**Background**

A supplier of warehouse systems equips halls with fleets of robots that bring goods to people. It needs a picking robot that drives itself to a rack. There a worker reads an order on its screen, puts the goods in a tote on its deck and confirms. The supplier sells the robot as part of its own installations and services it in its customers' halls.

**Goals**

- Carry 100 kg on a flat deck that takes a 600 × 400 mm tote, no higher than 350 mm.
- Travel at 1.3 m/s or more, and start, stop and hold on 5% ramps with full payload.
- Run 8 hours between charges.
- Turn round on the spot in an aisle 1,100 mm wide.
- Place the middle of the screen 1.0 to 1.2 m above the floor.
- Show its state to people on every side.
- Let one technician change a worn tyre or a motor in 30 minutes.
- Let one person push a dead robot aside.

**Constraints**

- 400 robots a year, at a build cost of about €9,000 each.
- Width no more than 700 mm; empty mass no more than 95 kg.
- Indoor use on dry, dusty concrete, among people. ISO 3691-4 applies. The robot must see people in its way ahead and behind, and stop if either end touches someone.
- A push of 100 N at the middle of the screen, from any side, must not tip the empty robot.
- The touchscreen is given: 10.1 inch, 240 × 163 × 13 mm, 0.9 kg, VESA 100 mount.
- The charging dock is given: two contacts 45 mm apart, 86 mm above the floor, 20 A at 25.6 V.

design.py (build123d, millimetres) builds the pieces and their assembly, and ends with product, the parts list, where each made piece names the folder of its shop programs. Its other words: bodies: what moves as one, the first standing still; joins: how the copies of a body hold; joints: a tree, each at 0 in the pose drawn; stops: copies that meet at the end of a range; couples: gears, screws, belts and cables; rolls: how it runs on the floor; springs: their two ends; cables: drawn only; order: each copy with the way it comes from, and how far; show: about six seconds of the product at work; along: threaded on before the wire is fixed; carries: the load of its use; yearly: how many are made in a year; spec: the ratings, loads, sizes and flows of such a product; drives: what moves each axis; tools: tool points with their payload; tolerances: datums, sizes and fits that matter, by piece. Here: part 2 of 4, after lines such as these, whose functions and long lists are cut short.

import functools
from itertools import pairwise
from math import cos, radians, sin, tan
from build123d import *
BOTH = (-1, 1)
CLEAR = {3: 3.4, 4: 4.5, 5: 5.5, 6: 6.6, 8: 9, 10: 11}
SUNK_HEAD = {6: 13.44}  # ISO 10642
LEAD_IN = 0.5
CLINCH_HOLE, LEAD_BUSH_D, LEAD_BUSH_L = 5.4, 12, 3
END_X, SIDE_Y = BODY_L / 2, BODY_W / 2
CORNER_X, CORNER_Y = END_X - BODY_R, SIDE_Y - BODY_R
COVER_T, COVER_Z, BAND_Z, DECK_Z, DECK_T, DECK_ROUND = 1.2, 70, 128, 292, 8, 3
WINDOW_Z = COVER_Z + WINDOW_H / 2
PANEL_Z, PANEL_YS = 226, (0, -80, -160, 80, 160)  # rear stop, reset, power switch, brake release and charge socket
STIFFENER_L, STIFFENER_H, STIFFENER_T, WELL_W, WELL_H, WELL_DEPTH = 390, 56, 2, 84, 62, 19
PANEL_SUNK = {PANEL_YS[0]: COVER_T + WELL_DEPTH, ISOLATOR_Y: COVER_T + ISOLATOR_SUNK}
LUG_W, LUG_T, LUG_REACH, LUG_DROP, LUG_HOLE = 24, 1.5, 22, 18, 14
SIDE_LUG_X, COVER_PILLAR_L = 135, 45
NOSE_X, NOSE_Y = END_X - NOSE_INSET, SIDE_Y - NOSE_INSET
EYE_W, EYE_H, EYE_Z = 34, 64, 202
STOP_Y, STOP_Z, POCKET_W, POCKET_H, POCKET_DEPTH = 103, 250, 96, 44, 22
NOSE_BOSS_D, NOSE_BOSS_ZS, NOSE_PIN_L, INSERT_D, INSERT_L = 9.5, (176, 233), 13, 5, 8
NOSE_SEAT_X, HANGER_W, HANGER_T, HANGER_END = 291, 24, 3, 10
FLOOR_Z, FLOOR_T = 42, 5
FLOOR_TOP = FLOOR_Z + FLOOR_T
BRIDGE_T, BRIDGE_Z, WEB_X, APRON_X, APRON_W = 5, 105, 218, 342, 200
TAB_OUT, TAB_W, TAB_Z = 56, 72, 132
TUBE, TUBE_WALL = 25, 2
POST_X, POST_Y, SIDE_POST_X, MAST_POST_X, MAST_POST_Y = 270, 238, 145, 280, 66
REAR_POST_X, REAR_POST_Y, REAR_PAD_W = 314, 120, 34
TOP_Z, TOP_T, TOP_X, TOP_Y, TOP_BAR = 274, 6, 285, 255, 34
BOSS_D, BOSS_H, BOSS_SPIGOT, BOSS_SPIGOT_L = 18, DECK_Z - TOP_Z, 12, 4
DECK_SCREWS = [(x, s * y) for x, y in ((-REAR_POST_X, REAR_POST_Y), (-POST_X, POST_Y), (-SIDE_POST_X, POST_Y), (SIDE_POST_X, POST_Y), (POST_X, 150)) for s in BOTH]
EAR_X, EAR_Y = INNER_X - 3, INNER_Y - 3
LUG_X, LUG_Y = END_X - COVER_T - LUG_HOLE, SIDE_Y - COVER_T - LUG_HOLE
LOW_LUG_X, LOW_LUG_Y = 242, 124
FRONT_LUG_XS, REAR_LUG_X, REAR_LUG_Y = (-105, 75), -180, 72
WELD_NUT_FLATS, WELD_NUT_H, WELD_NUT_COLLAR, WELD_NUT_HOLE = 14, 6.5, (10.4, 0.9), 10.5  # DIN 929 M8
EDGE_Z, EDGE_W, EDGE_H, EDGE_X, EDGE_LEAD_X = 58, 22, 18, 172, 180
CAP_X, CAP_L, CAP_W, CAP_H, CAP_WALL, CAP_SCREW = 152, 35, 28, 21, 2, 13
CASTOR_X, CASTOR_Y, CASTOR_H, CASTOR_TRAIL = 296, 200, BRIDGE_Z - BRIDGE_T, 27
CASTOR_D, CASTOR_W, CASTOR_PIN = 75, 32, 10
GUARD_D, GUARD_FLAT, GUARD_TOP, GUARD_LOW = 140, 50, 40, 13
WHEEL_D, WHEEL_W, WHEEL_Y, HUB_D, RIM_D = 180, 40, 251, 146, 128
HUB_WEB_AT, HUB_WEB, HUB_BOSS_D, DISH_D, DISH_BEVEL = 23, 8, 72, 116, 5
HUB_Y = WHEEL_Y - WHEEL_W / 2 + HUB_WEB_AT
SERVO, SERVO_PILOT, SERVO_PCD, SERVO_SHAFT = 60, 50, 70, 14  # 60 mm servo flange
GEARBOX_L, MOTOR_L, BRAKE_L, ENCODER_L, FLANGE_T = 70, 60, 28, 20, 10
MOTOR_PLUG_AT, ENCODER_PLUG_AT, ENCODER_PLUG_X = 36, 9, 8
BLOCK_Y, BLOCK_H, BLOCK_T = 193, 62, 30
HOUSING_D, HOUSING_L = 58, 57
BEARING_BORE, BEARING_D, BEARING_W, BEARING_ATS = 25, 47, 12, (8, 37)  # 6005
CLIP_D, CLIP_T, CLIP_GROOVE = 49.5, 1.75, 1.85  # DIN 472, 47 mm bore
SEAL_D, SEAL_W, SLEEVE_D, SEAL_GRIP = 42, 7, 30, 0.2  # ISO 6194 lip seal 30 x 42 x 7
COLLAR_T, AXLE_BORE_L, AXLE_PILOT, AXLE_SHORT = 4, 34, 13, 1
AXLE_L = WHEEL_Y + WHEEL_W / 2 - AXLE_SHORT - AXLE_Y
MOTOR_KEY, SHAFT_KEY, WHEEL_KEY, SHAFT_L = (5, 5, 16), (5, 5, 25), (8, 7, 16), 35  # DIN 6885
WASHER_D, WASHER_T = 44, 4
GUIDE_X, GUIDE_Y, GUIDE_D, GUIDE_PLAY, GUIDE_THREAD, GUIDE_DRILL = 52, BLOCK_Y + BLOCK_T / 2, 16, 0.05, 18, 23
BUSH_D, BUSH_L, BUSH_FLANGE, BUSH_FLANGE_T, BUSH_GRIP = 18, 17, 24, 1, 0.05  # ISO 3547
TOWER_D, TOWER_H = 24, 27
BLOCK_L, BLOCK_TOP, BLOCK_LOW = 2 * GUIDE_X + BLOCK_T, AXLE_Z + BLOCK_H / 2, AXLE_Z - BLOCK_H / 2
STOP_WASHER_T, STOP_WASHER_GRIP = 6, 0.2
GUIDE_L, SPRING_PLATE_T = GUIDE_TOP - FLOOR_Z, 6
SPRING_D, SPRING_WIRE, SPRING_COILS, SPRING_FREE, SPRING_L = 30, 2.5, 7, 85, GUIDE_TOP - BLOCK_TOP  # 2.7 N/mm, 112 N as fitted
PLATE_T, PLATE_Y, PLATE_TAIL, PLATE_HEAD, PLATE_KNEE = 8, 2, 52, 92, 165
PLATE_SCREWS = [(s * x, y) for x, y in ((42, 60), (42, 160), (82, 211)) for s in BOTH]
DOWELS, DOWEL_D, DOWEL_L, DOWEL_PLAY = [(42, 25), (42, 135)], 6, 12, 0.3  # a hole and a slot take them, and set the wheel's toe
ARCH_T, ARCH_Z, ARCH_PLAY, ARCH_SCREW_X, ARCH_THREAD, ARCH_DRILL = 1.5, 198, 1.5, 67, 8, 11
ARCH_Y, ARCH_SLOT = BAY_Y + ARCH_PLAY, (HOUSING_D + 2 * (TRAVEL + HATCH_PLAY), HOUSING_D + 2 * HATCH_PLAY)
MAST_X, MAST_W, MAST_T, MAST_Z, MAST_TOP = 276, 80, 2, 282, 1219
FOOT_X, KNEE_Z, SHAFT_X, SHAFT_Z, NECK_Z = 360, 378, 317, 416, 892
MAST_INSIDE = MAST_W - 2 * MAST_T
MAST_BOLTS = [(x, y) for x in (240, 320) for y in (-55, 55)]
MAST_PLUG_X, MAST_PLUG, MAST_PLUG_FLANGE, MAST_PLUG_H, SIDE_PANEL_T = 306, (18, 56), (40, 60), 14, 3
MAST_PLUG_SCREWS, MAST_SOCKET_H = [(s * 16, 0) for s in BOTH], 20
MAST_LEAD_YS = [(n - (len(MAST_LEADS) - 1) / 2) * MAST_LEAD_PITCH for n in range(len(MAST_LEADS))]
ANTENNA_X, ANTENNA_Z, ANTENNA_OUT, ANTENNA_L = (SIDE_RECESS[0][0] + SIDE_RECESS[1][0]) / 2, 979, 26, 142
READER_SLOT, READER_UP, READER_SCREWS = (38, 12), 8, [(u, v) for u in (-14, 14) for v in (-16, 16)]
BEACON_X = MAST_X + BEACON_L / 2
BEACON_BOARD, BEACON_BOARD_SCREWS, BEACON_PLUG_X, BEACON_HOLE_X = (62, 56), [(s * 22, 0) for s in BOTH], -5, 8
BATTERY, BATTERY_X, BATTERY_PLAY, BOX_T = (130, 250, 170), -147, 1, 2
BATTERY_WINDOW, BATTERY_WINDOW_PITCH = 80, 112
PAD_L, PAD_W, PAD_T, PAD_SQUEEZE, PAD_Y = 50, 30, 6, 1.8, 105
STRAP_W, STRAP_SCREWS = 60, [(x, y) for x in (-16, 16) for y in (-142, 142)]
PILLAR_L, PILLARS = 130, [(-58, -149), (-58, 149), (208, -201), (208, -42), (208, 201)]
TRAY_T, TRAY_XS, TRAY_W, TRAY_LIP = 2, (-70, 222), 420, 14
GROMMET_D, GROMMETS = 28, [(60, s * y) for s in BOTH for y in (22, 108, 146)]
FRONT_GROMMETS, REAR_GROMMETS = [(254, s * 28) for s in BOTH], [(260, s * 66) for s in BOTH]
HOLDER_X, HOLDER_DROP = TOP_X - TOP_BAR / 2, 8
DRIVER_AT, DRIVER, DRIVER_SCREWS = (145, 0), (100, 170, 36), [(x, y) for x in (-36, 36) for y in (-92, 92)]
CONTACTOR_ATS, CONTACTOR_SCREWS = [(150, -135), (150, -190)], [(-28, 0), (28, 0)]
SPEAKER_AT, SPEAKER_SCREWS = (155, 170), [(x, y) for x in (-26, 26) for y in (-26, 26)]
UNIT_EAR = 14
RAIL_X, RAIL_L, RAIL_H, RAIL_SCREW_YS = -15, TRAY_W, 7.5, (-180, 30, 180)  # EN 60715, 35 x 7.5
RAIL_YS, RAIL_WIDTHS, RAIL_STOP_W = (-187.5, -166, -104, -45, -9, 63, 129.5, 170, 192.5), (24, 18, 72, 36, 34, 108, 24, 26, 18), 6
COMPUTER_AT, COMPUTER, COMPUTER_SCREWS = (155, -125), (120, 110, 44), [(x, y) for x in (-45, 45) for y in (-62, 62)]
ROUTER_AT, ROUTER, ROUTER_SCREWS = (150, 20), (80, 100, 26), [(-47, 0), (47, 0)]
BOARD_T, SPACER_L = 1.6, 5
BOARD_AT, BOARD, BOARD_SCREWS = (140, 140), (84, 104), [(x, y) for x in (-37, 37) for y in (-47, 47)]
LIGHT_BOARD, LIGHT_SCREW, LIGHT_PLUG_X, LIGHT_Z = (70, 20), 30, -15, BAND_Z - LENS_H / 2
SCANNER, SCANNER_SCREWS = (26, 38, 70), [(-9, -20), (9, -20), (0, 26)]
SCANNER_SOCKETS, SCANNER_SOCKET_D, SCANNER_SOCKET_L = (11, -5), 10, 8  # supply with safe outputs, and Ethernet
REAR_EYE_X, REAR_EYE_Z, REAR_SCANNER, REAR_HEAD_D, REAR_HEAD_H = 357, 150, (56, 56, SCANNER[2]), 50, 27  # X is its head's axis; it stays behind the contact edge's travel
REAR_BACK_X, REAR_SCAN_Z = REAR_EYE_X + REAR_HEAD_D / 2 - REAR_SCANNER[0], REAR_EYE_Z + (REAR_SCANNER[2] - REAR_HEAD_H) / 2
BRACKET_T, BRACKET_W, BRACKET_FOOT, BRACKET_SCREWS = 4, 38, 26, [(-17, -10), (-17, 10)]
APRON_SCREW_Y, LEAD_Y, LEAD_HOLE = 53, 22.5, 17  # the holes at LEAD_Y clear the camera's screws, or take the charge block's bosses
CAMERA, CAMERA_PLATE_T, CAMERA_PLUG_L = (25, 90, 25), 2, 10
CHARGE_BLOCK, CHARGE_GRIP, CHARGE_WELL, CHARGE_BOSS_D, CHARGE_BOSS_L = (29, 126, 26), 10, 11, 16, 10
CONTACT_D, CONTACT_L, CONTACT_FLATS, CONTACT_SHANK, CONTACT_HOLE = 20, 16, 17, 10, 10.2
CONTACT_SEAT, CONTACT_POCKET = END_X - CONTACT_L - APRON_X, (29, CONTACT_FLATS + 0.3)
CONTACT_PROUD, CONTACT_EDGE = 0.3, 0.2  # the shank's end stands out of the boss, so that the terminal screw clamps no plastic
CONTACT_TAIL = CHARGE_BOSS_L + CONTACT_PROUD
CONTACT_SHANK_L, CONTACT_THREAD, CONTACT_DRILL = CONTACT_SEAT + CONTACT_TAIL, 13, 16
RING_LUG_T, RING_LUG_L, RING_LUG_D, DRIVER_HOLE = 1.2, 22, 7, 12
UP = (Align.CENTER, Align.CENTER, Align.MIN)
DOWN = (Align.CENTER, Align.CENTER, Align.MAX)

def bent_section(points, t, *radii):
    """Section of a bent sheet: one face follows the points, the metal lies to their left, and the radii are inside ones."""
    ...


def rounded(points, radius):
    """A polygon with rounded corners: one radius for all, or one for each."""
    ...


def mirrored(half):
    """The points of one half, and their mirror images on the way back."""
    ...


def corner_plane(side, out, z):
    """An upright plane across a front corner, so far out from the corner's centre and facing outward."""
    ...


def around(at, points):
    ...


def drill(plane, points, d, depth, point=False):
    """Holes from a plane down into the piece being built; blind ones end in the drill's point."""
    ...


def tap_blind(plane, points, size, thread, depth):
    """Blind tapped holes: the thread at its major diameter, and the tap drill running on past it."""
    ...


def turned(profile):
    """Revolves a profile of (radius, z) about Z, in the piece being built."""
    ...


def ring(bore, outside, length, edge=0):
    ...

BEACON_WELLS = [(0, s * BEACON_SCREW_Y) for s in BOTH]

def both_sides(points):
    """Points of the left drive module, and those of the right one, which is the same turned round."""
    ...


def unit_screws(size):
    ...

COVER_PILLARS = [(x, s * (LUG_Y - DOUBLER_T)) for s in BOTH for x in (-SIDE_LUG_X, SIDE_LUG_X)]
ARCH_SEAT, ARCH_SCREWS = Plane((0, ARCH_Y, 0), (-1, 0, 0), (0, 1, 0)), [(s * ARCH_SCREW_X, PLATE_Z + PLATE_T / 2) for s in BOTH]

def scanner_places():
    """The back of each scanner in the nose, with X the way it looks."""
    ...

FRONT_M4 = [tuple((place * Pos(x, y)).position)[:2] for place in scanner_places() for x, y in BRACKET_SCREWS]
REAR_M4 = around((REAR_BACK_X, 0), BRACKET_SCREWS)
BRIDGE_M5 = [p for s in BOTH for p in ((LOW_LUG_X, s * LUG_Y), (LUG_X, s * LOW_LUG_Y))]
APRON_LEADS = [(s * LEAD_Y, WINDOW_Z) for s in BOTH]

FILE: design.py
def bridge_blank():
    """What the two bridges share: the web, the apron, the castors' holes, the light boards' tabs and the covers' threads."""
    t, bend = BRIDGE_T, 2 * BRIDGE_T
    diagonal = CORNER_X + CORNER_Y + (TAB_OUT - bend) * 2 ** 0.5
    half = [(WEB_X + bend, -EAR_Y), (diagonal - EAR_Y, -EAR_Y), (EAR_X, EAR_X - diagonal), (EAR_X, -APRON_W / 2 - 6), (APRON_X - bend, -APRON_W / 2 - 6)]
    top = Plane.XY.offset(BRIDGE_Z)
    with BuildPart() as bridge:
        with BuildSketch(top):
            add(rounded(mirrored(half), [0, 6, 6, 4, 2, 2, 4, 6, 6, 0]))
        extrude(amount=-t)
        with BuildSketch(Plane.XZ):
            add(bent_section([(WEB_X + 2 * bend, BRIDGE_Z), (WEB_X, BRIDGE_Z), (WEB_X, FLOOR_TOP)], t, t))
        extrude(amount=EAR_Y, both=True)
        with BuildSketch(Plane.XZ):
            add(bent_section([(APRON_X, FLOOR_TOP), (APRON_X, BRIDGE_Z), (APRON_X - 2 * bend, BRIDGE_Z)], t, t))
        extrude(amount=APRON_W / 2, both=True)
        for side in BOTH:
            tab = corner_plane(side, TAB_OUT, 0)
            with BuildSketch(Plane(tab.origin, tab.z_dir, -tab.x_dir)):
                add(bent_section([(-2 * bend, BRIDGE_Z - t), (0, BRIDGE_Z - t), (0, TAB_Z)], t, t))
            extrude(amount=TAB_W / 2, both=True)
            drill(tab, [(s * LIGHT_SCREW, LIGHT_Z) for s in BOTH], 3, t)
        drill(top, [(CASTOR_X, s * CASTOR_Y) for s in BOTH], CLEAR[10], t)
        drill(top, BRIDGE_M5, 5, t)
        apron = Plane.YZ.offset(APRON_X)
        drill(apron, [(s * APRON_SCREW_Y, WINDOW_Z) for s in BOTH], 5, t)
        drill(apron, APRON_LEADS, LEAD_HOLE, t)
    return bridge.part


def make_castor_bridge():
    """Takes the front castors, four posts, three scanners and the camera."""
    top = Plane.XY.offset(BRIDGE_Z)
    with BuildPart() as bridge:
        add(bridge_blank())
        drill(top, FRONT_M4, 4, BRIDGE_T)
        drill(top, FRONT_GROMMETS, GROMMET_D, BRIDGE_T)
        drill(Plane.YZ.offset(APRON_X), [(0, WINDOW_Z)], LEAD_HOLE, BRIDGE_T)
    return bridge.part


def make_rear_bridge():
    """Built facing forward. It takes the rear castors, four posts and a scanner, and a driver reaches the charge terminals through its web."""
    top = Plane.XY.offset(BRIDGE_Z)
    with BuildPart() as bridge:
        add(bridge_blank())
        drill(top, REAR_M4, 4, BRIDGE_T)
        drill(top, REAR_GROMMETS, GROMMET_D, BRIDGE_T)
        drill(Plane.YZ.offset(WEB_X + BRIDGE_T), APRON_LEADS, DRIVER_HOLE, BRIDGE_T)
    return bridge.part


POST_L, SIDE_POST_L = TOP_Z - TOP_T - BRIDGE_Z, TOP_Z - TOP_T - FLOOR_TOP
VENT_PLANE, VENT_D = Plane((-TUBE / 2, 0, 30), z_dir=(-1, 0, 0)), 5


def square_tube(length):
    """The hole vents it while it is welded."""
    with BuildPart() as post:
        with BuildSketch():
            RectangleRounded(TUBE, TUBE, 2 * TUBE_WALL)
            RectangleRounded(TUBE - 2 * TUBE_WALL, TUBE - 2 * TUBE_WALL, TUBE_WALL, mode=Mode.SUBTRACT)
        extrude(amount=length)
        drill(VENT_PLANE, [(0, 0)], VENT_D, TUBE_WALL)
    return post.part


def make_post():
    return square_tube(POST_L)


def make_side_post():
    """Stands under a deck boss, at the end of a wheel bay."""
    return square_tube(SIDE_POST_L)


TOP_M5 = [p for s in BOTH for p in (*((x, s * LUG_Y) for x in (*FRONT_LUG_XS, REAR_LUG_X)), (-LUG_X, s * REAR_LUG_Y))]
HANGER_M5 = [(POST_X, s * POST_Y) for s in BOTH]


def make_top_frame():
    bolt_x = MAST_BOLTS[-1][0]
    inner_x, inner_y, pad_x, pad_y = TOP_X - TOP_BAR, TOP_Y - TOP_BAR, MAST_BOLTS[0][0] - 14, MAST_POST_Y + 18
    top = Plane.XY.offset(TOP_T)
    with BuildPart() as frame:
        with BuildSketch():
            RectangleRounded(2 * TOP_X, 2 * TOP_Y, 6)
            opening = [(-inner_x, -inner_y), (inner_x, -inner_y), (inner_x, -pad_y), (pad_x, -pad_y)]
            add(rounded(mirrored(opening), [40, *[12] * 6, 40]), mode=Mode.SUBTRACT)
            add(rounded(mirrored([(inner_x, -pad_y), (bolt_x + 14, -pad_y), (bolt_x + 14, -MAST_W / 2 - 4), (FOOT_X - 4, -MAST_W / 2 - 4)]), 4))
            for x, y in TOP_M5:
                along_side = abs(y) == LUG_Y
                with Locations((x, y / abs(y) * (EAR_Y - 25)) if along_side else (60 - EAR_X, y)):
                    RectangleRounded(*((LUG_W + 4, 50) if along_side else (120, LUG_W + 4)), 5)
            with Locations((REAR_PAD_W / 2 - REAR_POST_X, 0)), GridLocations(0, 2 * REAR_POST_Y, 1, 2):
                RectangleRounded(2 * REAR_PAD_W, REAR_PAD_W, 5)
            with Locations((MAST_PLUG_X, 0)):
                RectangleRounded(*(v + 4 for v in MAST_PLUG_FLANGE), 5, mode=Mode.SUBTRACT)
        extrude(amount=TOP_T)
        drill(top, DECK_SCREWS, BOSS_SPIGOT + 0.3, TOP_T)
        drill(top, MAST_BOLTS, WELD_NUT_HOLE, TOP_T)
        drill(top, TOP_M5 + HANGER_M5, 5, TOP_T)
    return frame.part


def make_deck_boss():
    r, spigot, low, high, c = BOSS_D / 2, BOSS_SPIGOT / 2, -BOSS_SPIGOT_L, BOSS_H, LEAD_IN
    with BuildPart() as boss:
        turned([(3, low), (spigot - c, low), (spigot, low + c), (spigot, 0), (r, 0), (r, high - c), (r - c, high), (3, high)])
    return boss.part


# Drive modules, with Z outward along the axle

SERVO_HOLES = [(sx * SERVO_PCD / 2 * cos(radians(45)), sy * SERVO_PCD / 2 * sin(radians(45))) for sx in BOTH for sy in BOTH]
SHOULDER_AT = BEARING_ATS[1] + BEARING_W
PILOT_L, HEAD_SEAT_D, HEAD_SEAT = 4, 9.5, 13
TOWERS, GUIDES = ([(s * GUIDE_X, y) for s in BOTH] for y in (BLOCK_T / 2, GUIDE_Y))


def make_drive_block():
    """Y runs outward along the axle from the gearbox's seat, Z up from the axle. Two towers part the bushes by 73 mm, and guide the springs."""
    seat, outside, top = Plane.XZ, Plane((0, BLOCK_T, 0), (1, 0, 0), (0, 1, 0)), Plane.XY.offset(BLOCK_H / 2)
    with BuildPart() as block:
        with BuildSketch(), Locations((0, BLOCK_T / 2)):
            SlotOverall(BLOCK_L, BLOCK_T)
        extrude(amount=BLOCK_H / 2, both=True)
        with Locations(top), Locations(*TOWERS):
            Cylinder(TOWER_D / 2, TOWER_H, align=UP)
        with Locations(outside):
            Cylinder(HOUSING_D / 2, HOUSING_L - BLOCK_T, align=UP)
        drill(seat, [(0, 0)], SERVO_PILOT, PILOT_L)
        drill(seat, [(0, 0)], BEARING_D, SHOULDER_AT)
        drill(seat, [(0, 0)], SEAL_D, HOUSING_L)
        drill(seat.offset(CLIP_GROOVE - BEARING_ATS[1]), [(0, 0)], CLIP_D, CLIP_GROOVE)  # it locates the outer bearing, and the inner one floats
        drill(seat, SERVO_HOLES, CLEAR[5], BLOCK_T)
        drill(outside, SERVO_HOLES, HEAD_SEAT_D, HEAD_SEAT)
        drill(top.offset(TOWER_H), TOWERS, BUSH_D, BLOCK_H + TOWER_H)
        mouths = [e for e in block.edges().filter_by(GeomType.CIRCLE) if (e.radius, round(e.arc_center.Y)) in ((SERVO_PILOT / 2, 0), (BEARING_D / 2, PILOT_L), (SEAL_D / 2, HOUSING_L)) or e.radius == BUSH_D / 2]
        chamfer(mouths, LEAD_IN)
    return block.part


def make_drive_plate():
    """The left module's base, in the robot's X and Y; it closes the floor plate's hatch and ties its two sides together."""
    half = [(PLATE_TAIL, PLATE_Y), (PLATE_TAIL, PLATE_KNEE), (PLATE_HEAD, PLATE_KNEE + PLATE_HEAD - PLATE_TAIL), (PLATE_HEAD, ARCH_Y)]
    top = Plane.XY.offset(FLOOR_Z)
    with BuildPart() as plate:
        with BuildSketch(top):
            add(rounded([*half, *((-x, y) for x, y in reversed(half))], 5))
        extrude(amount=-PLATE_T)
        drill(top, PLATE_SCREWS, CLEAR[6], PLATE_T)
        drill(top, GUIDES, CLEAR[8], PLATE_T)
        drill(top, DOWELS, DOWEL_D, PLATE_T)
        tap_blind(ARCH_SEAT, ARCH_SCREWS, 4, ARCH_THREAD, ARCH_DRILL)
    return plate.part


def make_guide_post():
    """Both ends are alike."""
    r, end = (GUIDE_D - GUIDE_PLAY) / 2, GUIDE_L / 2
    with BuildPart() as post:
        turned(mirrored([(r, end - LEAD_IN), (r - LEAD_IN, end), (0, end)]))
        for face in (Plane.XY, -Plane.XY):
            tap_blind(face.offset(end), [(0, 0)], 8, GUIDE_THREAD, GUIDE_DRILL)
    return post.part


def make_spring_plate():
    """Ties the guide posts' tops together, and takes the springs."""
    with BuildPart() as plate:
        with BuildSketch():
            SlotOverall(BLOCK_L, BLOCK_T)
        extrude(amount=SPRING_PLATE_T)
        drill(Plane.XY.offset(SPRING_PLATE_T), [(x, 0) for x, _ in GUIDES], CLEAR[8], SPRING_PLATE_T)
    return plate.part


def make_drive_spring():
    return ring(SPRING_D - 2 * SPRING_WIRE, SPRING_D, SPRING_L)


def make_guide_bush():
    """Its flange lies on Z 0."""
    r, outside = GUIDE_D / 2, (BUSH_D + BUSH_GRIP) / 2
    with BuildPart() as bush:
        end = BUSH_FLANGE_T - BUSH_L
        turned([(r, end), (outside - 0.3, end), (outside, end + 0.6), (outside, 0), (BUSH_FLANGE / 2, 0), (BUSH_FLANGE / 2, BUSH_FLANGE_T), (r + LEAD_IN, BUSH_FLANGE_T), (r, BUSH_FLANGE_T - LEAD_IN)])
    return bush.part


def make_stop_washer():
    """It grips its post, and ends the block's travel; the upper one also centres the spring."""
    return ring(GUIDE_D - STOP_WASHER_GRIP, TOWER_D, STOP_WASHER_T)


AXLE_D, AXLE_THREAD, AXLE_DRILL = BEARING_BORE, 17, 23
AXLE_BORE, SHAFT_KEYWAY, SHAFT_KEYWAY_L = SERVO_SHAFT + 0.04, SERVO_SHAFT / 2 + 2.3, 30
RELIEF_D = 19.6  # the slotting tool runs out into this groove
WHEEL_KEY_SEAT = BEARING_BORE / 2 - 4


def make_axle():
    """Its bore runs true to its bearing seats within 0.01, and leaves the gearbox's shaft 0.015 a side or more, so that the key passes torque only."""
    r, collar, c = AXLE_D / 2, SLEEVE_D / 2, LEAD_IN
    with BuildPart() as axle:
        turned([(0, 0), (collar - c, 0), (collar, c), (collar, COLLAR_T), (r, COLLAR_T), (r, AXLE_L - 1), (r - 1, AXLE_L), (0, AXLE_L)])
        drill(-Plane.XY, [(0, 0)], AXLE_BORE, AXLE_BORE_L)
        drill(-Plane.XY, [(0, 0)], AXLE_PILOT, AXLE_BORE_L + 1, point=True)
        drill(-Plane.XY.offset(SHAFT_KEYWAY_L), [(0, 0)], RELIEF_D, AXLE_BORE_L - SHAFT_KEYWAY_L)
        chamfer(axle.edges().group_by(Axis.Z)[0].sort_by(SortBy.RADIUS)[0], c)
        Box(SHAFT_KEYWAY, SHAFT_KEY[0], SHAFT_KEYWAY_L, align=(Align.MIN, Align.CENTER, Align.MIN), mode=Mode.SUBTRACT)
        tap_blind(Plane.XY.offset(AXLE_L), [(0, 0)], 8, AXLE_THREAD, AXLE_DRILL)
        with BuildSketch(Plane.YZ.offset(WHEEL_KEY_SEAT)), Locations((0, AXLE_L)):
            SlotOverall(2 * WHEEL_KEY[2], WHEEL_KEY[0], rotation=90)
        extrude(amount=5, mode=Mode.SUBTRACT)
    return axle.part


SPACER_LENGTH = BEARING_ATS[1] - BEARING_ATS[0] - BEARING_W
SPACER_BORE = BEARING_BORE + 0.1
SLEEVE_BORE, SEAL_SLEEVE_L = BEARING_BORE + 0.04, HUB_Y - BLOCK_Y - SHOULDER_AT


def make_inner_spacer():
    return ring(SPACER_BORE, SLEEVE_D, SPACER_LENGTH, LEAD_IN)


def make_seal_sleeve():
    return ring(SLEEVE_BORE, SLEEVE_D, SEAL_SLEEVE_L, LEAD_IN)


def make_end_washer():
    return ring(CLEAR[8], WASHER_D, WASHER_T, LEAD_IN)


HUB_BORE, HUB_KEYWAY, HUB_FILLET = BEARING_BORE + 0.02, BEARING_BORE / 2 + 3.3, 3


def make_wheel_hub():
    dish = HUB_WEB_AT + HUB_WEB
    with BuildPart() as hub:
        Cylinder(HUB_D / 2, WHEEL_W, align=UP)
        Cylinder(RIM_D / 2, HUB_WEB_AT, align=UP, mode=Mode.SUBTRACT)
        with BuildSketch(Plane.XY.offset(dish)):
            Circle(DISH_D / 2)
            Circle(HUB_BOSS_D / 2, mode=Mode.SUBTRACT)
        extrude(amount=WHEEL_W - dish, mode=Mode.SUBTRACT)
        rounds = hub.edges().filter_by(GeomType.CIRCLE)
        fillet(rounds.filter_by_position(Axis.Z, HUB_WEB_AT, dish), HUB_FILLET)
        chamfer(hub.edges().filter_by(GeomType.CIRCLE).group_by(Axis.Z)[-1].sort_by(SortBy.RADIUS)[:2], DISH_BEVEL)
        Hole(HUB_BORE / 2)
        chamfer(hub.edges().filter_by(GeomType.CIRCLE).filter_by(lambda e: e.radius == HUB_BORE / 2), LEAD_IN)
        Box(HUB_KEYWAY, WHEEL_KEY[0], WHEEL_W, align=(Align.MIN, Align.CENTER, Align.MIN), mode=Mode.SUBTRACT)
    return hub.part


def make_tyre():
    with BuildPart() as tyre:
        add(ring(HUB_D, WHEEL_D, WHEEL_W))
        fillet(tyre.edges().filter_by(GeomType.CIRCLE).group_by(SortBy.RADIUS)[-1], 6)
    return tyre.part


def make_gearbox_housing():
    """Its seat is at Z 0, and the motor's at the far end."""
    with BuildPart() as housing:
        with BuildSketch(Plane.XY, Plane.XY.offset(FLANGE_T - GEARBOX_L), Plane.XY.offset(2 * FLANGE_T - GEARBOX_L)):
            RectangleRounded(SERVO, SERVO, 4)
        extrude(amount=-FLANGE_T)
        Cylinder(SERVO / 2 - 0.5, GEARBOX_L, align=DOWN)
        Cylinder(SERVO_PILOT / 2 - 0.02, 3, align=UP)
        drill(Plane.XY.offset(3), [(0, 0)], 17.2, 10)
        drill(Plane.XY.offset(-7), [(0, 0)], 44, GEARBOX_L - 15)
        drill(Plane.XY.offset(-7), [(0, 0)], 24.2, GEARBOX_L)
        drill(Plane.XY.offset(4 - GEARBOX_L), [(0, 0)], SERVO_PILOT, 4)
        drill(Plane.XY, SERVO_HOLES, 5, FLANGE_T)
        drill(Plane.XY.offset(14 - GEARBOX_L), SERVO_HOLES, 5, 14)
    return housing.part


SHAFT_KEY_AT = SHAFT_L - 2 - SHAFT_KEY[2] / 2


def make_gearbox_output():
    """Planet carrier and output shaft."""
    with BuildPart() as output:
        r = SERVO_SHAFT / 2
        turned([(0, -34), (21, -34), (21, -7.1), (8.5, -7.1), (8.5, 3.5), (r, 3.5), (r, SHAFT_L - LEAD_IN), (r - LEAD_IN, SHAFT_L), (0, SHAFT_L)])
        with BuildSketch(Plane.YZ.offset(r - 3)), Locations((0, SHAFT_KEY_AT)):
            SlotOverall(SHAFT_KEY[2], SHAFT_KEY[0], rotation=90)
        extrude(amount=4, mode=Mode.SUBTRACT)
    return output.part


def make_gearbox_input():
    """Sun shaft with the keyed hub that takes the motor's shaft."""
    with BuildPart() as sun:
        end, r = 4.5 - GEARBOX_L, SERVO_SHAFT / 2
        turned([(r, end), (12, end), (12, end + 3.6), (16, end + 3.6), (16, end + 25), (6, end + 25), (6, -34.1), (0, -34.1), (0, end + 22), (r, end + 22)])
        with Locations((0, 0, end)):
            Box(SHAFT_KEYWAY, MOTOR_KEY[0], 22, align=(Align.MIN, Align.CENTER, Align.MIN), mode=Mode.SUBTRACT)
    return sun.part


def make_motor_stator():
    """Its flange seats at Z 0; the corners are fluted for the screws."""
    with BuildPart() as stator:
        with BuildSketch():
            RectangleRounded(SERVO, SERVO, 4)
        extrude(amount=-8)
        extrude(motor_section(), MOTOR_L, dir=(0, 0, -1))
        Cylinder(SERVO_PILOT / 2 - 0.02, 3, align=UP)
        drill(Plane.XY.offset(3), [(0, 0)], SERVO_SHAFT + 0.1, MOTOR_L + 3)
        drill(Plane.XY.offset(-10), [(0, 0)], 31, MOTOR_L - 18)
        drill(Plane.XY, SERVO_HOLES, CLEAR[5], 8)
        with Locations((0, -SERVO / 2 - 5, -MOTOR_PLUG_AT)):
            Box(20, 10, 16)
    return stator.part


def motor_section():
    with BuildSketch() as section:
        Rectangle(SERVO, SERVO)
        with GridLocations(SERVO, SERVO, 2, 2):
            RectangleRounded(22, 22, 5.5, mode=Mode.SUBTRACT)
    return section.sketch


def make_motor_rotor():
    with BuildPart() as rotor:
        r, tail = SERVO_SHAFT / 2, -MOTOR_L - BRAKE_L - 8
        turned([(0, 25), (r, 25), (r, -10.1), (15, -10.1), (15, 8.1 - MOTOR_L), (r, 8.1 - MOTOR_L), (r, -MOTOR_L), (4, -MOTOR_L), (4, tail), (0, tail)])
        with Locations((r - 3, 0, 15)):
            add(make_key(*MOTOR_KEY))
    return rotor.part


def make_motor_brake():
    with BuildPart() as brake:
        extrude(motor_section(), BRAKE_L, dir=(0, 0, -1))
        chamfer(brake.edges().group_by(Axis.Z)[-1], 0.8)
        drill(Plane.XY, [(0, 0)], 8.2, BRAKE_L)
        drill(Plane.XY, [(0, 0)], 20, 1)
        with Locations((0, -SERVO / 2 - 5, -BRAKE_L / 2)):
            Box(14, 10, 12)
    return brake.part


def make_motor_encoder():
    with BuildPart() as encoder:
        Cylinder(SERVO / 2 - 4, ENCODER_L, align=DOWN)
        fillet(encoder.edges().group_by(Axis.Z)[0], 3)
        drill(Plane.XY, [(0, 0)], 8.2, 10)
        with Locations((0, -SERVO / 2 - 2, -ENCODER_PLUG_AT)):
            Box(2 * ENCODER_PLUG_X + 14, 16, 12)
    return encoder.part


def make_key(width, height, length, square_end=False):
    """Its underside lies at X 0, its length along Z."""
    with BuildPart() as key:
        with BuildSketch(Plane.YZ):
            SlotOverall(length, width, rotation=90)
            if square_end:
                Rectangle(width, length / 2, align=(Align.CENTER, Align.MIN))
        extrude(amount=height)
    return key.part


def make_circlip():
    with BuildPart() as clip:
        with BuildSketch():
            Circle(CLIP_D / 2)
            Circle(CLIP_D / 2 - 4.4, mode=Mode.SUBTRACT)
            Rectangle(CLIP_D, 10, align=(Align.MIN, Align.CENTER), mode=Mode.SUBTRACT)
            with Locations((19, -8.5), (19, 8.5)):
                Circle(3.2)
                Circle(1.25, mode=Mode.SUBTRACT)
        extrude(amount=CLIP_T)
    return clip.part


def make_lip_seal():
    """Its rim grips the bore, and its lip presses on the sleeve."""
    with BuildPart() as seal:
        lip, rim = SLEEVE_D / 2 - SEAL_GRIP, (SEAL_D + SEAL_GRIP) / 2
        turned([(rim, 0), (rim, SEAL_W), (lip + 1, SEAL_W), (lip, 2), (lip + 1.5, 1), (lip + 2.5, SEAL_W - 1.5), (rim - 1.5, SEAL_W - 1.5), (rim - 1.5, 0)])
    return seal.part


# Castors: the swivel axis is Z, the floor Z 0

def make_castor_head():
    with BuildPart() as head:
        top = CASTOR_H
        turned([(0, top), (27, top), (28, top - 1), (28, top - 8), (10, top - 8), (10, top - 17), (17, top - 17), (17, top - 21), (0, top - 21)])
        drill(Plane.XY.offset(top), [(0, 0)], 10, 18)
    return head.part


def make_castor_fork():
    """Swivel fork with its axle and its dished foot guard."""
    crown, gap, r = CASTOR_H - 8.05, CASTOR_W / 2 + 0.5, CASTOR_D / 2
    axle = Plane.XZ * Pos(-CASTOR_TRAIL, r)
    with BuildPart() as fork:
        with BuildSketch(Plane.XZ):
            with BuildLine():
                rim, flat = GUARD_D / 2, GUARD_FLAT / 2
                Polyline((flat, GUARD_LOW + 2), (0, GUARD_LOW + 2), (0, GUARD_LOW), (flat, GUARD_LOW))
                TangentArc((flat, GUARD_LOW), (rim, GUARD_TOP), tangent=(1, 0))
                Line((rim, GUARD_TOP), (rim - 2, GUARD_TOP))
                TangentArc((flat, GUARD_LOW + 2), (rim - 2, GUARD_TOP), tangent=(1, 0))
            make_face()
        revolve(axis=Axis.Z)
        with BuildSketch(Plane.XZ.offset(gap), Plane.XZ.offset(-gap - 3)):
            Polygon((-32, GUARD_LOW + 1), (-12, GUARD_LOW + 1), (24, crown - 8), (-24, crown - 8), (-42, r), align=None)
        extrude(amount=3)
        with Locations((0, 0, crown)):
            Cylinder(30, 8.9, align=DOWN)
        drill(Plane.XY.offset(crown), [(0, 0)], 20.1, 8.9)
        with Locations((0, 0, crown - 8.9)):
            Cylinder(17.5, 5, align=DOWN, mode=Mode.SUBTRACT)
        with Locations(axle):
            Cylinder(r + 1.5, 2 * gap, mode=Mode.SUBTRACT)
            Cylinder(CASTOR_PIN / 2, 2 * gap + 12)
    return fork.part


def make_castor_wheel():
    with BuildPart() as wheel:
        Cylinder(CASTOR_D / 2, CASTOR_W)
        fillet(wheel.edges().filter_by(GeomType.CIRCLE), 5)
        Cylinder(10, CASTOR_W + 0.8)
        Hole(CASTOR_PIN / 2 + 0.025)
    return wheel.part


# Battery, partition and brackets

def make_battery_tray():
    half = BATTERY[0] / 2 + BATTERY_PLAY + BOX_T
    with BuildPart() as tray:
        with BuildSketch(Plane.XZ):
            add(bent_section([(-half, 30), (-half, 0), (half, 0), (half, 30)], BOX_T, BOX_T))
        extrude(amount=BATTERY[1] / 2 - 10, both=True)
        with BuildSketch(), GridLocations(0, BATTERY_WINDOW_PITCH, 1, 2):
            RectangleRounded(BATTERY_WINDOW + 12, BATTERY_WINDOW + 12, 20)
        extrude(amount=BOX_T, mode=Mode.SUBTRACT)
    return tray.part


STRAP_H = BOX_T + BATTERY[2] + PAD_T - PAD_SQUEEZE


def make_battery_strap():
    leg, toe = BATTERY[1] / 2 + BATTERY_PLAY, STRAP_SCREWS[-1][1] + 10
    half = [(toe, 0), (leg, 0), (leg, STRAP_H)]
    with BuildPart() as strap:
        with BuildSketch(Plane.YZ):
            add(bent_section([*((-y, z) for y, z in half), *reversed(half)], BOX_T, BOX_T))
        extrude(amount=STRAP_W / 2, both=True)
        drill(Plane.XY.offset(BOX_T), STRAP_SCREWS, CLEAR[6], BOX_T)
    return strap.part


def make_battery_pad():
    """Drawn at its free thickness; one lies near each leg, where the strap is stiff."""
    with BuildPart() as pad:
        with BuildSketch():
            RectangleRounded(PAD_L, PAD_W, 4)
        extrude(amount=PAD_T)
    return pad.part


RAIL_SCREWS = [(RAIL_X, y) for y in RAIL_SCREW_YS]
UNIT_SCREWS = around(COMPUTER_AT, COMPUTER_SCREWS) + around(ROUTER_AT, ROUTER_SCREWS)
TRAY_M4 = RAIL_SCREWS + UNIT_SCREWS
STANDOFF_D, STANDOFF_L = 4.2, 8


def make_partition():
    """Its top face is Z 0."""
    rear, front = TRAY_XS
    with BuildPart() as tray:
        with BuildSketch(Plane.XZ):
            add(bent_section([(rear, TRAY_LIP), (rear, -TRAY_T), (front, -TRAY_T), (front, TRAY_LIP)], TRAY_T, TRAY_T))
        extrude(amount=TRAY_W / 2, both=True)
        drill(Plane.XY, PILLARS, CLEAR[6], TRAY_T)
        drill(Plane.XY, GROMMETS, GROMMET_D, TRAY_T)
        drill(Plane.XY, TRAY_M4, CLINCH_HOLE, TRAY_T)
        drill(Plane.XY, around(BOARD_AT, BOARD_SCREWS), STANDOFF_D, TRAY_T)
    return tray.part


def scanner_stand(height):
    """The scanner's back lies on X 0, its middle at Z 0, which is so high over the floor."""
    foot, (upper, lower) = BRIDGE_Z - height, SCANNER_SOCKETS
    with BuildPart() as bracket:
        with BuildSketch(Plane.XZ):
            add(bent_section([(-BRACKET_FOOT, foot), (0, foot), (0, SCANNER[2] / 2)], BRACKET_T, BRACKET_T))
        extrude(amount=BRACKET_W / 2, both=True)
        drill(Plane.XY.offset(foot + BRACKET_T), BRACKET_SCREWS, 5, BRACKET_T)
        drill(Plane.YZ, SCANNER_SCREWS, CLEAR[3] + 0.2, BRACKET_T)
        with BuildSketch(Plane.YZ), Locations((0, (upper + lower) / 2)):
            SlotCenterToCenter(upper - lower, SCANNER_SOCKET_D + 3, rotation=90)
        extrude(amount=-BRACKET_T, mode=Mode.SUBTRACT)
    return bracket.part


def make_scanner_bracket():
    return scanner_stand(EYE_Z)


def make_rear_scanner_bracket():
    return scanner_stand(REAR_EYE_Z)


CAMERA_SCREWS, APRON_SCREWS = ([(s * y, 0) for s in BOTH] for y in (LEAD_Y, APRON_SCREW_Y))


def make_camera_plate():
    """Takes the camera from behind, and is screwed to the apron from the front."""
    top = Plane.XY.offset(CAMERA_PLATE_T)
    with BuildPart() as plate:
        with BuildSketch():
            RectangleRounded(CHARGE_BLOCK[1], CAMERA[2], 4)
        extrude(amount=CAMERA_PLATE_T)
        drill(top, APRON_SCREWS, CLEAR[5], CAMERA_PLATE_T)
        drill(top, CAMERA_SCREWS, CLEAR[3], CAMERA_PLATE_T)
        drill(top, [(0, 0)], 15, CAMERA_PLATE_T)
    return plate.part


def make_charge_block():
    """Its back lies on Z 0. Two bosses sleeve the contacts through the steel apron, and hold their lugs 5 mm clear of it."""
    thick, length, high = CHARGE_BLOCK
    face, contacts = Plane.XY.offset(thick), [(s * LEAD_Y, 0) for s in BOTH]
    with BuildPart() as block:
        with BuildSketch():
            RectangleRounded(length, high, 4)
        extrude(amount=thick)
        with Locations(*contacts):
            Cylinder(CHARGE_BOSS_D / 2, CHARGE_BOSS_L, align=DOWN)
        chamfer(block.edges().group_by(Axis.Z)[0], LEAD_IN)
        with BuildSketch(face), Locations(*contacts):
            SlotOverall(*CONTACT_POCKET)
        extrude(amount=CONTACT_SEAT - thick, mode=Mode.SUBTRACT)
        drill(face, contacts, CONTACT_HOLE, thick + CHARGE_BOSS_L)
        drill(face, APRON_SCREWS, CHARGE_WELL, thick - CHARGE_GRIP)
        drill(face, APRON_SCREWS, CLEAR[5], thick)
    return block.part

def make_charge_contact():
    """Its shank passes through the block, so that the cable's lug is clamped on metal; the flats hold it while that screw is tightened."""
    r, shank, face = CONTACT_D / 2, CONTACT_SHANK / 2, CONTACT_SHANK_L + CONTACT_L
    with BuildPart() as contact:
        turned([(0, 0), (shank - CONTACT_EDGE, 0), (shank, CONTACT_EDGE), (shank, CONTACT_SHANK_L), (r, CONTACT_SHANK_L), (r, face - 1), (r - 1, face), (0, face)])
        Box(2 * CONTACT_D, CONTACT_FLATS, face, align=UP, mode=Mode.INTERSECT)
        tap_blind(-Plane.XY, [(0, 0)], 6, CONTACT_THREAD, CONTACT_DRILL)
    return contact.part


def make_interface_board():
    with BuildPart() as board:
        with BuildSketch():
            RectangleRounded(*BOARD, 3)
        extrude(amount=BOARD_T)
        drill(Plane.XY.offset(BOARD_T), BOARD_SCREWS, 3.2, BOARD_T)
    return board.part


def make_light_board():
    with BuildPart() as board:
        with BuildSketch():
            RectangleRounded(*LIGHT_BOARD, 2)
        extrude(amount=BOARD_T)
        drill(Plane.XY.offset(BOARD_T), [(s * LIGHT_SCREW, 0) for s in BOTH], 3.2, BOARD_T)
    return board.part


def make_beacon_board():
    """Its side-firing LEDs face the lens all round; the cap's wells and the lead pass through it inside their ring."""
    start, end = BEACON_PLUG_X + 2, BEACON_HOLE_X + 5
    with BuildPart() as board:
        with BuildSketch():
            RectangleRounded(*BEACON_BOARD, 3)
            with Locations(((start + end) / 2, 0)):
                SlotOverall(end - start, 7, mode=Mode.SUBTRACT)
        extrude(amount=BOARD_T)
        drill(Plane.XY.offset(BOARD_T), BEACON_WELLS, 12, BOARD_T)
        drill(Plane.XY.offset(BOARD_T), BEACON_BOARD_SCREWS, 3.2, BOARD_T)
    return board.part


# Bought electrics as housings with their sockets

def sockets(plane, points, width, height, length):
    with Locations(plane), Locations(*points):
        Box(width, height, length, align=UP)


BATTERY_SOCKETS = [(48, y) for y in (-110, -86, 105, -50, 60)]  # plus, minus, charging, switch, CAN


def make_battery():
    with BuildPart() as battery:
        Box(*BATTERY, align=UP)
        fillet(battery.edges(), 3)
        sockets(Plane.XY.offset(BATTERY[2]), BATTERY_SOCKETS, 16, 16, 6)
        with Locations((0, 0, BATTERY[2] - 25)), GridLocations(0, BATTERY[1], 1, 2):  # grips
            Box(90, 28, 24, mode=Mode.SUBTRACT)
    return battery.part


DRIVER_PORTS = [(-38, s * y) for s in (1, -1) for y in (70, 22)] + [(30, y) for y in (-70, -45, 20, 45, -20, 70)] + [(12, 70)]  # motor and encoder twice; plus, minus, STO, CAN, logic supply; link plus and chopper for the braking resistor


def make_servo_controller():
    length, width, high = DRIVER
    with BuildPart() as controller:
        Box(length, width + 28, 3, align=UP)
        Box(length, width, high, align=UP)
        fillet(controller.edges().filter_by(Axis.Z).group_by(SortBy.LENGTH)[0], 4)
        top = Plane.XY.offset(high)
        sockets(top, DRIVER_PORTS, 12, 18, 8)
        drill(Plane.XY.offset(3), DRIVER_SCREWS, CLEAR[4], 3)
    return controller.part


CONTACTOR_H, CONTACTOR_PORTS = 52, [(0, 10), (0, -10), (-13, 0)]  # two studs and the coil's plug


def make_contactor():
    with BuildPart() as contactor:
        with BuildSketch():
            SlotOverall(68, 24)
        extrude(amount=3)
        Cylinder(20, CONTACTOR_H, align=UP)
        with Locations((0, 0, CONTACTOR_H)), Locations(*CONTACTOR_PORTS[:2]):
            Cylinder(4, 8, align=UP)
        sockets(Plane.XY.offset(CONTACTOR_H), CONTACTOR_PORTS[2:], 7, 8, 8)
        drill(Plane.XY.offset(3), CONTACTOR_SCREWS, CLEAR[4], 3)
    return contactor.part


def make_speaker():
    with BuildPart() as speaker:
        with BuildSketch():
            RectangleRounded(64, 64, 6)
        extrude(amount=3)
        turned([(0, 3), (29, 3), (18, 16), (18, 30), (0, 30)])
        Cone(25, 8, 10, align=UP, mode=Mode.SUBTRACT)
        sockets(Plane.XY.offset(30), [(0, 0)], 8, 10, 5)
        drill(Plane.XY.offset(3), SPEAKER_SCREWS, CLEAR[4], 3)
    return speaker.part


def make_floor_unit(size, ports):
    """A housing with a screw ear at each end, and a row of terminals on top."""
    width, length, high = size
    with BuildPart() as unit:
        Box(UNIT_EAR, length + 2 * UNIT_EAR, 3, align=UP)
        Box(width, length, high, align=UP)
        sockets(Plane.XY.offset(high), [(0, y) for y in ports], 10, 10, 4)
        drill(Plane.XY.offset(3), unit_screws(size), CLEAR[4], 3)
    return unit.part


def make_din_rail():
    half = [(17.5, RAIL_H - 1), (13.5, RAIL_H - 1), (13.5, 0)]
    with BuildPart() as rail:
        with BuildSketch(Plane.XZ):
            add(bent_section([*((-x, z) for x, z in half), *reversed(half)], 1, 0.5))
        extrude(amount=RAIL_L / 2, both=True)
        drill(Plane.XY.offset(1), [(0, y) for y in RAIL_SCREW_YS], 5.2, 1)
    return rail.part


TERMINAL_X, TERMINAL_Z, TERMINAL_PITCH = 35, 42, 12


def on_rail(outline, width):
    """A body of that half outline, hooked under the rail's flanges, in the piece being built."""
    half = [(17.5, RAIL_H), (17.5, RAIL_H - 1), (14.5, RAIL_H - 1), (14.5, RAIL_H - 3), *outline]
    with BuildSketch(Plane.XZ) as section:
        Polygon(*half, *((-x, z) for x, z in reversed(half)), align=None)
    extrude(section.sketch, width / 2, both=True)


def make_rail_stop():
    with BuildPart() as stop:
        on_rail([(25, RAIL_H - 3), (25, 20), (12, 35)], RAIL_STOP_W)
    return stop.part


def make_rail_unit(width):
    """A stepped housing that clips on the rail, with terminals on both shoulders."""
    with BuildPart() as unit:
        on_rail([(45, RAIL_H - 3), (45, TERMINAL_Z), (22.5, TERMINAL_Z), (22.5, 64)], width)
        sockets(Plane.XY.offset(64), [(0, 0)], 14, width - 8, 3)
        with Locations((0, 0, TERMINAL_Z)), GridLocations(2 * TERMINAL_X, TERMINAL_PITCH, 2, width // TERMINAL_PITCH):
            Box(12, 10, 3, align=UP)
    return unit.part


COMPUTER_PORT_YS, COMPUTER_PORT_Z = (0, 20, 40), 26


def make_computer():
    length, width, high = COMPUTER
    with BuildPart() as computer:
        Box(length, width + 28, 3, align=UP)
        Box(length, width, high, align=UP)
        with Locations((0, 0, high)), GridLocations(0, 10, 1, 10):
            Box(length, 6, 10, align=DOWN, mode=Mode.SUBTRACT)
        for face in (length / 2, -length / 2 - 3):
            sockets(Plane.YZ.offset(face), [(y, COMPUTER_PORT_Z) for y in COMPUTER_PORT_YS], 14, 12, 3)
        drill(Plane.XY.offset(3), COMPUTER_SCREWS, CLEAR[4], 3)
    return computer.part


ROUTER_PORTS = [(x, y) for x in (22, -26) for y in (-40, -20, 0, 20, 40)]


def make_router():
    length, width, high = ROUTER
    with BuildPart() as router:
        Box(length + 28, 30, 3, align=UP)
        Box(length, width, high, align=UP)
        sockets(Plane.XY.offset(high), ROUTER_PORTS, 12, 14, 3)
        drill(Plane.XY.offset(3), ROUTER_SCREWS, CLEAR[4], 3)
    return router.part


def make_scanner():
    """Its back lies on X 0. One oblong aperture stands over two round ones."""
    depth, width, high = SCANNER
    face = Plane.YZ.offset(depth)
    with BuildPart() as scanner:
        Box(depth, width, high, align=(Align.MIN, Align.CENTER, Align.CENTER))
        chamfer(scanner.edges().filter_by(Axis.X), 1.5)
        with Locations(face * Pos(0, 17)):
            Box(28, 22, 1.5, align=DOWN, mode=Mode.SUBTRACT)
        drill(face, [(0, -4), (0, -21)], 16, 1.5)
        drill(Plane.YZ.offset(7), SCANNER_SCREWS, 3, 7)
        with Locations(Plane.YZ), Locations(*[(0, z) for z in SCANNER_SOCKETS]):
            Cylinder(SCANNER_SOCKET_D / 2, SCANNER_SOCKET_L, align=DOWN)
    return scanner.part


def make_rear_scanner():
    """Its back lies on X 0; the round head sweeps the half plane ahead of its axis."""
    depth, width, high = REAR_SCANNER
    with BuildPart() as scanner:
        with Locations((0, 0, -high / 2)):
            Box(depth, width, high - REAR_HEAD_H, align=(Align.MIN, Align.CENTER, Align.MIN))
            Box(10, BRACKET_W, high, align=(Align.MIN, Align.CENTER, Align.MIN))
        with Locations((depth - REAR_HEAD_D / 2, 0, high / 2)):
            Cylinder(REAR_HEAD_D / 2 - 0.5, REAR_HEAD_H, align=DOWN)
        drill(Plane.YZ.offset(7), SCANNER_SCREWS, 3, 7)
        with Locations(Plane.YZ), Locations(*[(0, z) for z in SCANNER_SOCKETS]):
            Cylinder(SCANNER_SOCKET_D / 2, SCANNER_SOCKET_L, align=DOWN)
    return scanner.part


def make_depth_camera():
    """Its back lies on X 0."""
    depth, width, high = CAMERA
    with BuildPart() as camera:
        with BuildSketch(Plane.YZ):
            RectangleRounded(width, high, 8)
        extrude(amount=depth)
        drill(Plane.YZ.offset(depth), [(y, 0) for y in (-32, -17, 4, 32)], 10, 1.5)
        drill(Plane.YZ.offset(7), CAMERA_SCREWS, 3, 7)
        sockets(Plane.YZ.offset(-CAMERA_PLUG_L), [(0, 0)], 11, 7, CAMERA_PLUG_L)
    return camera.part


READER_DEPTH = 14


def make_code_reader():
    """Its face lies on Z 0, and its window stands in the mast's slot."""
    with BuildPart() as reader:
        Box(40, 42, READER_DEPTH, align=DOWN)
        with BuildSketch():
            SlotOverall(READER_SLOT[0] - 1, READER_SLOT[1] - 1)
        extrude(amount=1)
        drill(Plane.XY, READER_SCREWS, 3, 7)
        sockets(Plane.YZ.offset(-23), [(-MAST_LEAD_YS[3], -READER_DEPTH / 2)], 10, 8, 3)
    return reader.part


BEZEL_H, BARREL_L, STOP_TRAVEL = 6, 38, 4


def make_panel_device(face):
    """22 mm panel device, its bezel on Z 0: face is how far a button or lock stands out, or how deep a well goes in."""
    with BuildPart() as device:
        turned([(0, BEZEL_H), (13.5, BEZEL_H), (14.5, BEZEL_H - 1), (14.5, 0), (11, 0), (11, -14), (10, -14), (10, -BARREL_L), (0, -BARREL_L)])
        with Locations((0, 0, BEZEL_H)):
            Cylinder(8, abs(face), align=UP if face > 0 else DOWN, mode=Mode.ADD if face > 0 else Mode.SUBTRACT)
    return device.part


ISOLATOR_W, ISOLATOR_NECK, PANEL_T = 36, 12, COVER_T + STIFFENER_T


def make_power_switch():
    """Lockable isolator, the stiffener's outer face at Z 0: its body goes in from behind, and its nut sits outside."""
    with BuildPart() as switch:
        with BuildSketch(Plane.XY.offset(-STIFFENER_T)):
            RectangleRounded(ISOLATOR_W, ISOLATOR_W, 3)
        extrude(amount=STIFFENER_T - BARREL_L)
        with Locations((0, 0, -STIFFENER_T)):
            Cylinder(11, ISOLATOR_NECK, align=UP)
            Box(18, 6, ISOLATOR_NECK + 8, align=UP)
        with Locations((0, 0, ISOLATOR_NECK - STIFFENER_T + 4)):
            Cylinder(2.5, 6, rotation=(90, 0, 0), mode=Mode.SUBTRACT)
    return switch.part


def make_socket_cap():
    """Its flange lies on Z 0; the soft plug is larger than the socket's well."""
    with BuildPart() as cap:
        turned([(0, 3), (12, 3), (13, 2), (13, 0), (8.15, 0), (8.15, -7), (7.5, -8), (6, -8), (6, 0), (0, 0)])
    return cap.part


def make_stop_mushroom():
    skirt = BEZEL_H + STOP_TRAVEL
    with BuildPart() as mushroom:
        turned([(0, -2), (7.95, -2), (7.95, skirt), (14, skirt), (14, 17), (20, 19), (20, 31), (10, 32), (8, 30.5), (0, 30.5)])
        fillet(mushroom.edges().filter_by(GeomType.CIRCLE).group_by(SortBy.RADIUS)[-1].sort_by(Axis.Z)[-1], 4)
    return mushroom.part


def make_cable_bush():
    """Pushed in down to its flange at Z 0; the soft shank is larger than its hole."""
    r = LEAD_BUSH_D / 2 + 0.2
    with BuildPart() as bush:
        turned([(r - 2, -LEAD_BUSH_L), (r - LEAD_IN, -LEAD_BUSH_L), (r, LEAD_IN - LEAD_BUSH_L), (r, 0), (r + 1.3, 0), (r + 1.3, 1.5), (r - 2, 1.5)])
    return bush.part


def make_grommet(d, sheet):
    with BuildPart() as grommet:
        r = d / 2
        turned([(r - 2, -1.5), (r + 2, -1.5), (r + 2, 0), (r, 0), (r, sheet), (r + 2, sheet), (r + 2, sheet + 1.5), (r - 2, sheet + 1.5)])
    return grommet.part


def make_mast_plug():
    """Its flange lies under Z 0; the mast's leads end on top, and the shroud below has a catch at each end."""
    width, length = MAST_PLUG
    with BuildPart() as plug:
        with BuildSketch():
            RectangleRounded(width, length, 3)
        extrude(amount=MAST_PLUG_H, both=True)
        with BuildSketch():
            RectangleRounded(*MAST_PLUG_FLANGE, 4)
        extrude(amount=-2)
        with Locations((0, 0, -MAST_PLUG_H)):
            Box(10, length + 2, 2.5, align=UP)
            Box(width - 4, length - 4, 10, align=UP, mode=Mode.SUBTRACT)
        drill(Plane.XY, MAST_PLUG_SCREWS, CLEAR[3], 2)
    return plug.part


def make_mast_socket():
    """Its hood lies under Z 0 and lets the leads out toward -X; two sprung latches hook over the plug's catches."""
    width, length = MAST_PLUG
    latch = [(1.2, 0), (1.2, 2.6), (0.5, 2.6), (1.6, 5), (2.7, 5), (2.7, 0)]
    with BuildPart() as socket:
        Box(width + 4, length + 6, MAST_SOCKET_H, align=DOWN)
        Box(width - 4.2, length - 4.2, 9, align=UP)
        with BuildSketch(Plane.YZ):
            for side in BOTH:
                Polygon(*[(side * (length / 2 + y), z) for y, z in latch[::-side]], align=None)
        extrude(amount=5, both=True)
    return socket.part


def make_ring_lug():
    """Its palm lies on Z 0, and its insulated barrel points along X."""
    with BuildPart() as lug:
        with BuildSketch():
            Circle(6)
            Rectangle(10, RING_LUG_D - 2, align=(Align.MIN, Align.CENTER))
            Circle(3.2, mode=Mode.SUBTRACT)
        extrude(amount=RING_LUG_T)
        with Locations(Plane.YZ.offset(RING_LUG_L) * Pos(0, RING_LUG_D / 2 + 0.2)):
            Cylinder(RING_LUG_D / 2, RING_LUG_L - 9, align=DOWN)
    return lug.part


def make_cable_holder(d):
    """Hangs from its adhesive pad at Z 0; the cable snaps in from below and runs along X."""
    with BuildPart() as holder:
        Box(20, 20, 1.5, align=DOWN)
        with BuildSketch(Plane.YZ):
            Rectangle(4, HOLDER_DROP, align=(Align.CENTER, Align.MAX))
            with Locations((0, -HOLDER_DROP)):
                Circle(d / 2 + 1.2)
                Circle(d / 2, mode=Mode.SUBTRACT)
                Rectangle(0.7 * d, d, align=(Align.CENTER, Align.MAX), mode=Mode.SUBTRACT)
        extrude(amount=5, both=True)
    return holder.part


# Standard fasteners

def make_cap_screw(d, length):
    """ISO 4762."""
    head, key = {3: (5.5, 2.5), 4: (7, 3), 5: (8.5, 4), 6: (10, 5), 8: (13, 6), 10: (16, 8)}[d]
    with BuildPart() as screw:
        turned([(0, -length), (d / 2 - 0.4, -length), (d / 2, 0.4 - length), (d / 2, 0), (head / 2, 0), (head / 2, 0.9 * d), (head / 2 - 0.1 * d, d), (0, d)])
        hex_socket(key, d, 0.55 * d)
    return screw.part


def make_button_screw(d, length):
    """ISO 7380."""
    head, key = {3: (5.7, 2), 4: (7.6, 2.5), 5: (9.5, 3), 6: (10.5, 4), 8: (14, 5)}[d]
    high = 0.55 * d
    with BuildPart() as screw:
        with BuildSketch(Plane.XZ):
            with BuildLine():
                Polyline((0.65 * key, high), (0, high), (0, -length), (d / 2 - 0.4, -length), (d / 2, 0.4 - length), (d / 2, 0), (head / 2, 0), (head / 2, 0.15 * high))
                RadiusArc((head / 2, 0.15 * high), (0.65 * key, high), -head / 2)
            make_face()
        revolve(axis=Axis.Z)
        hex_socket(key, high, 0.35 * d)
    return screw.part


def make_sunk_screw(d, length):
    """ISO 10642."""
    head = SUNK_HEAD[d]
    with BuildPart() as screw:
        turned([(0, -length), (d / 2 - 0.4, -length), (d / 2, 0.4 - length), (d / 2, (d - head) / 2), (head / 2, 0), (0, 0)])
        hex_socket(4, 0, 2.5)
    return screw.part


def hex_socket(key, top, depth):
    with BuildSketch(Plane.XY.offset(top)) as socket:
        RegularPolygon(key / 2, 6, major_radius=False)
    extrude(socket.sketch, -depth, mode=Mode.SUBTRACT)


def make_hex_nut(d, flats, high):
    with BuildPart() as nut:
        with BuildSketch():
            RegularPolygon(flats / 2, 6, major_radius=False)
            Circle(d / 2, mode=Mode.SUBTRACT)
        extrude(amount=high)
    return nut.part


def make_weld_nut():
    """Its collar, under Z 0, centres it in its hole; the weld projections are drawn melted."""
    collar, deep = WELD_NUT_COLLAR
    with BuildPart() as nut:
        add(make_hex_nut(8, WELD_NUT_FLATS, WELD_NUT_H - deep))
        with Locations((0, 0, -deep)):
            add(ring(8, collar, deep))
    return nut.part


def make_dowel():
    """ISO 2338."""
    with BuildPart() as dowel:
        Cylinder(DOWEL_D / 2, DOWEL_L, align=UP)
        chamfer(dowel.edges().filter_by(GeomType.CIRCLE), 0.6)
    return dowel.part


def make_clinch_nut():
    with BuildPart() as nut:
        turned([(2, -0.9), (CLINCH_HOLE / 2, -0.9), (CLINCH_HOLE / 2, 0), (3.95, 0), (3.95, 2), (2, 2)])
    return nut.part


def make_insert():
    with BuildPart() as insert:
        Cylinder(INSERT_D / 2, INSERT_L, align=DOWN)
        Hole(2)
    return insert.part


def make_pillar(length):
    with BuildPart() as pillar:
        with BuildSketch():
            RegularPolygon(5, 6, major_radius=False)
        extrude(amount=length)
        Cylinder(2.5, FLOOR_T + 1, align=DOWN)
        drill(Plane.XY.offset(length), [(0, 0)], 5, 12)
    return pillar.part


def make_bearing_inner():
    return ring(BEARING_BORE, 32, BEARING_W)


def make_bearing_outer():
    return ring(32.1, BEARING_D, BEARING_W, 0.3)


# Places

ENDS = [Rot(0, 0, 0), Rot(0, 0, 180)]  # front and rear, or left and right
FLIP = Rot(180, 0, 0)
CASTORS = [Pos(end * CASTOR_X, s * CASTOR_Y) for end in (1, -1) for s in (1, -1)]
CORNERS = [(end, side) for end in ENDS for side in BOTH]
POSTS = [end * Pos(POST_X, side * POST_Y) for end, side in CORNERS] + [Pos(x, s * y) for x, y in ((MAST_POST_X, MAST_POST_Y), (-REAR_POST_X, REAR_POST_Y)) for s in BOTH]
GUIDE_AXES = [Pos(*at) for at in both_sides(GUIDES)]
FRONT_LUGS = [Pos(x, s * (SIDE_Y - COVER_T), z) * Rot(0, 0, s * 90) for s in BOTH for x, z in (*((x, TOP_Z) for x in FRONT_LUG_XS), (LOW_LUG_X, BRIDGE_Z))]
FRONT_LUGS += [Pos(END_X - COVER_T, s * LOW_LUG_Y, BRIDGE_Z) for s in BOTH]
SIDE_LUGS = [Pos(x, y, FLOOR_TOP + COVER_PILLAR_L) * Rot(0, 0, 90 if y > 0 else -90) * Pos(LUG_HOLE, 0) for x, y in COVER_PILLARS]
REAR_LUGS = [Pos(x, s * (SIDE_Y - COVER_T), z) * Rot(0, 0, s * 90) for s in BOTH for x, z in ((REAR_LUG_X, TOP_Z), (-LOW_LUG_X, BRIDGE_Z))]
REAR_LUGS += [Pos(COVER_T - END_X, s * y, z) * ENDS[1] for s in BOTH for y, z in ((REAR_LUG_Y, TOP_Z), (LOW_LUG_Y, BRIDGE_Z))]
CAPS = [end * Pos(CAP_X, side * SIDE_Y, EDGE_Z) * Rot(-90 * side, 0, 0) for end, side in CORNERS]
LIGHTS = [end * corner_plane(side, TAB_OUT, LIGHT_Z).location for end, side in CORNERS]
BEACON = Pos(BEACON_X, 0, MAST_TOP)
LIGHT_SEATS = [place * Pos(s * LIGHT_SCREW, 0) for place in LIGHTS for s in BOTH] + [BEACON * Pos(*at) for at in BEACON_BOARD_SCREWS]
SCANNERS = [*scanner_places(), ENDS[1] * Pos(REAR_BACK_X, 0, REAR_EYE_Z)]
MAST_FOOT = Pos(MAST_PLUG_X, 0, TOP_Z)
NOSE_BOSSES = [Pos(NOSE_SEAT_X, s * POST_Y, z) * Rot(0, -90, 0) for s in BOTH for z in NOSE_BOSS_ZS]
REAR_PANEL = [Pos(PANEL_SUNK.get(y, 0) - END_X, y, PANEL_Z) * Rot(0, -90, 0) for y in PANEL_YS]
STOPS = [Pos(NOSE_X - POCKET_DEPTH, STOP_Y, STOP_Z) * Rot(0, 90, 0), REAR_PANEL[0]]
CHARGER = Plane((-APRON_X, 0, WINDOW_Z), (0, 1, 0), (-1, 0, 0)).location
TERMINALS = [CHARGER * Pos(s * LEAD_Y, 0, -CONTACT_TAIL) * FLIP * Rot(0, 0, 90 - 90 * s) for s in BOTH]
ANTENNAS = [Pos(ANTENNA_X, s * MAST_INSIDE / 2, ANTENNA_Z) * Rot(-90 * s, 0, 0) * Rot(0, 0, 90 + 90 * s) for s in BOTH]
CAMERA_SEAT = Plane.YZ.offset(APRON_X).location * Pos(0, WINDOW_Z)
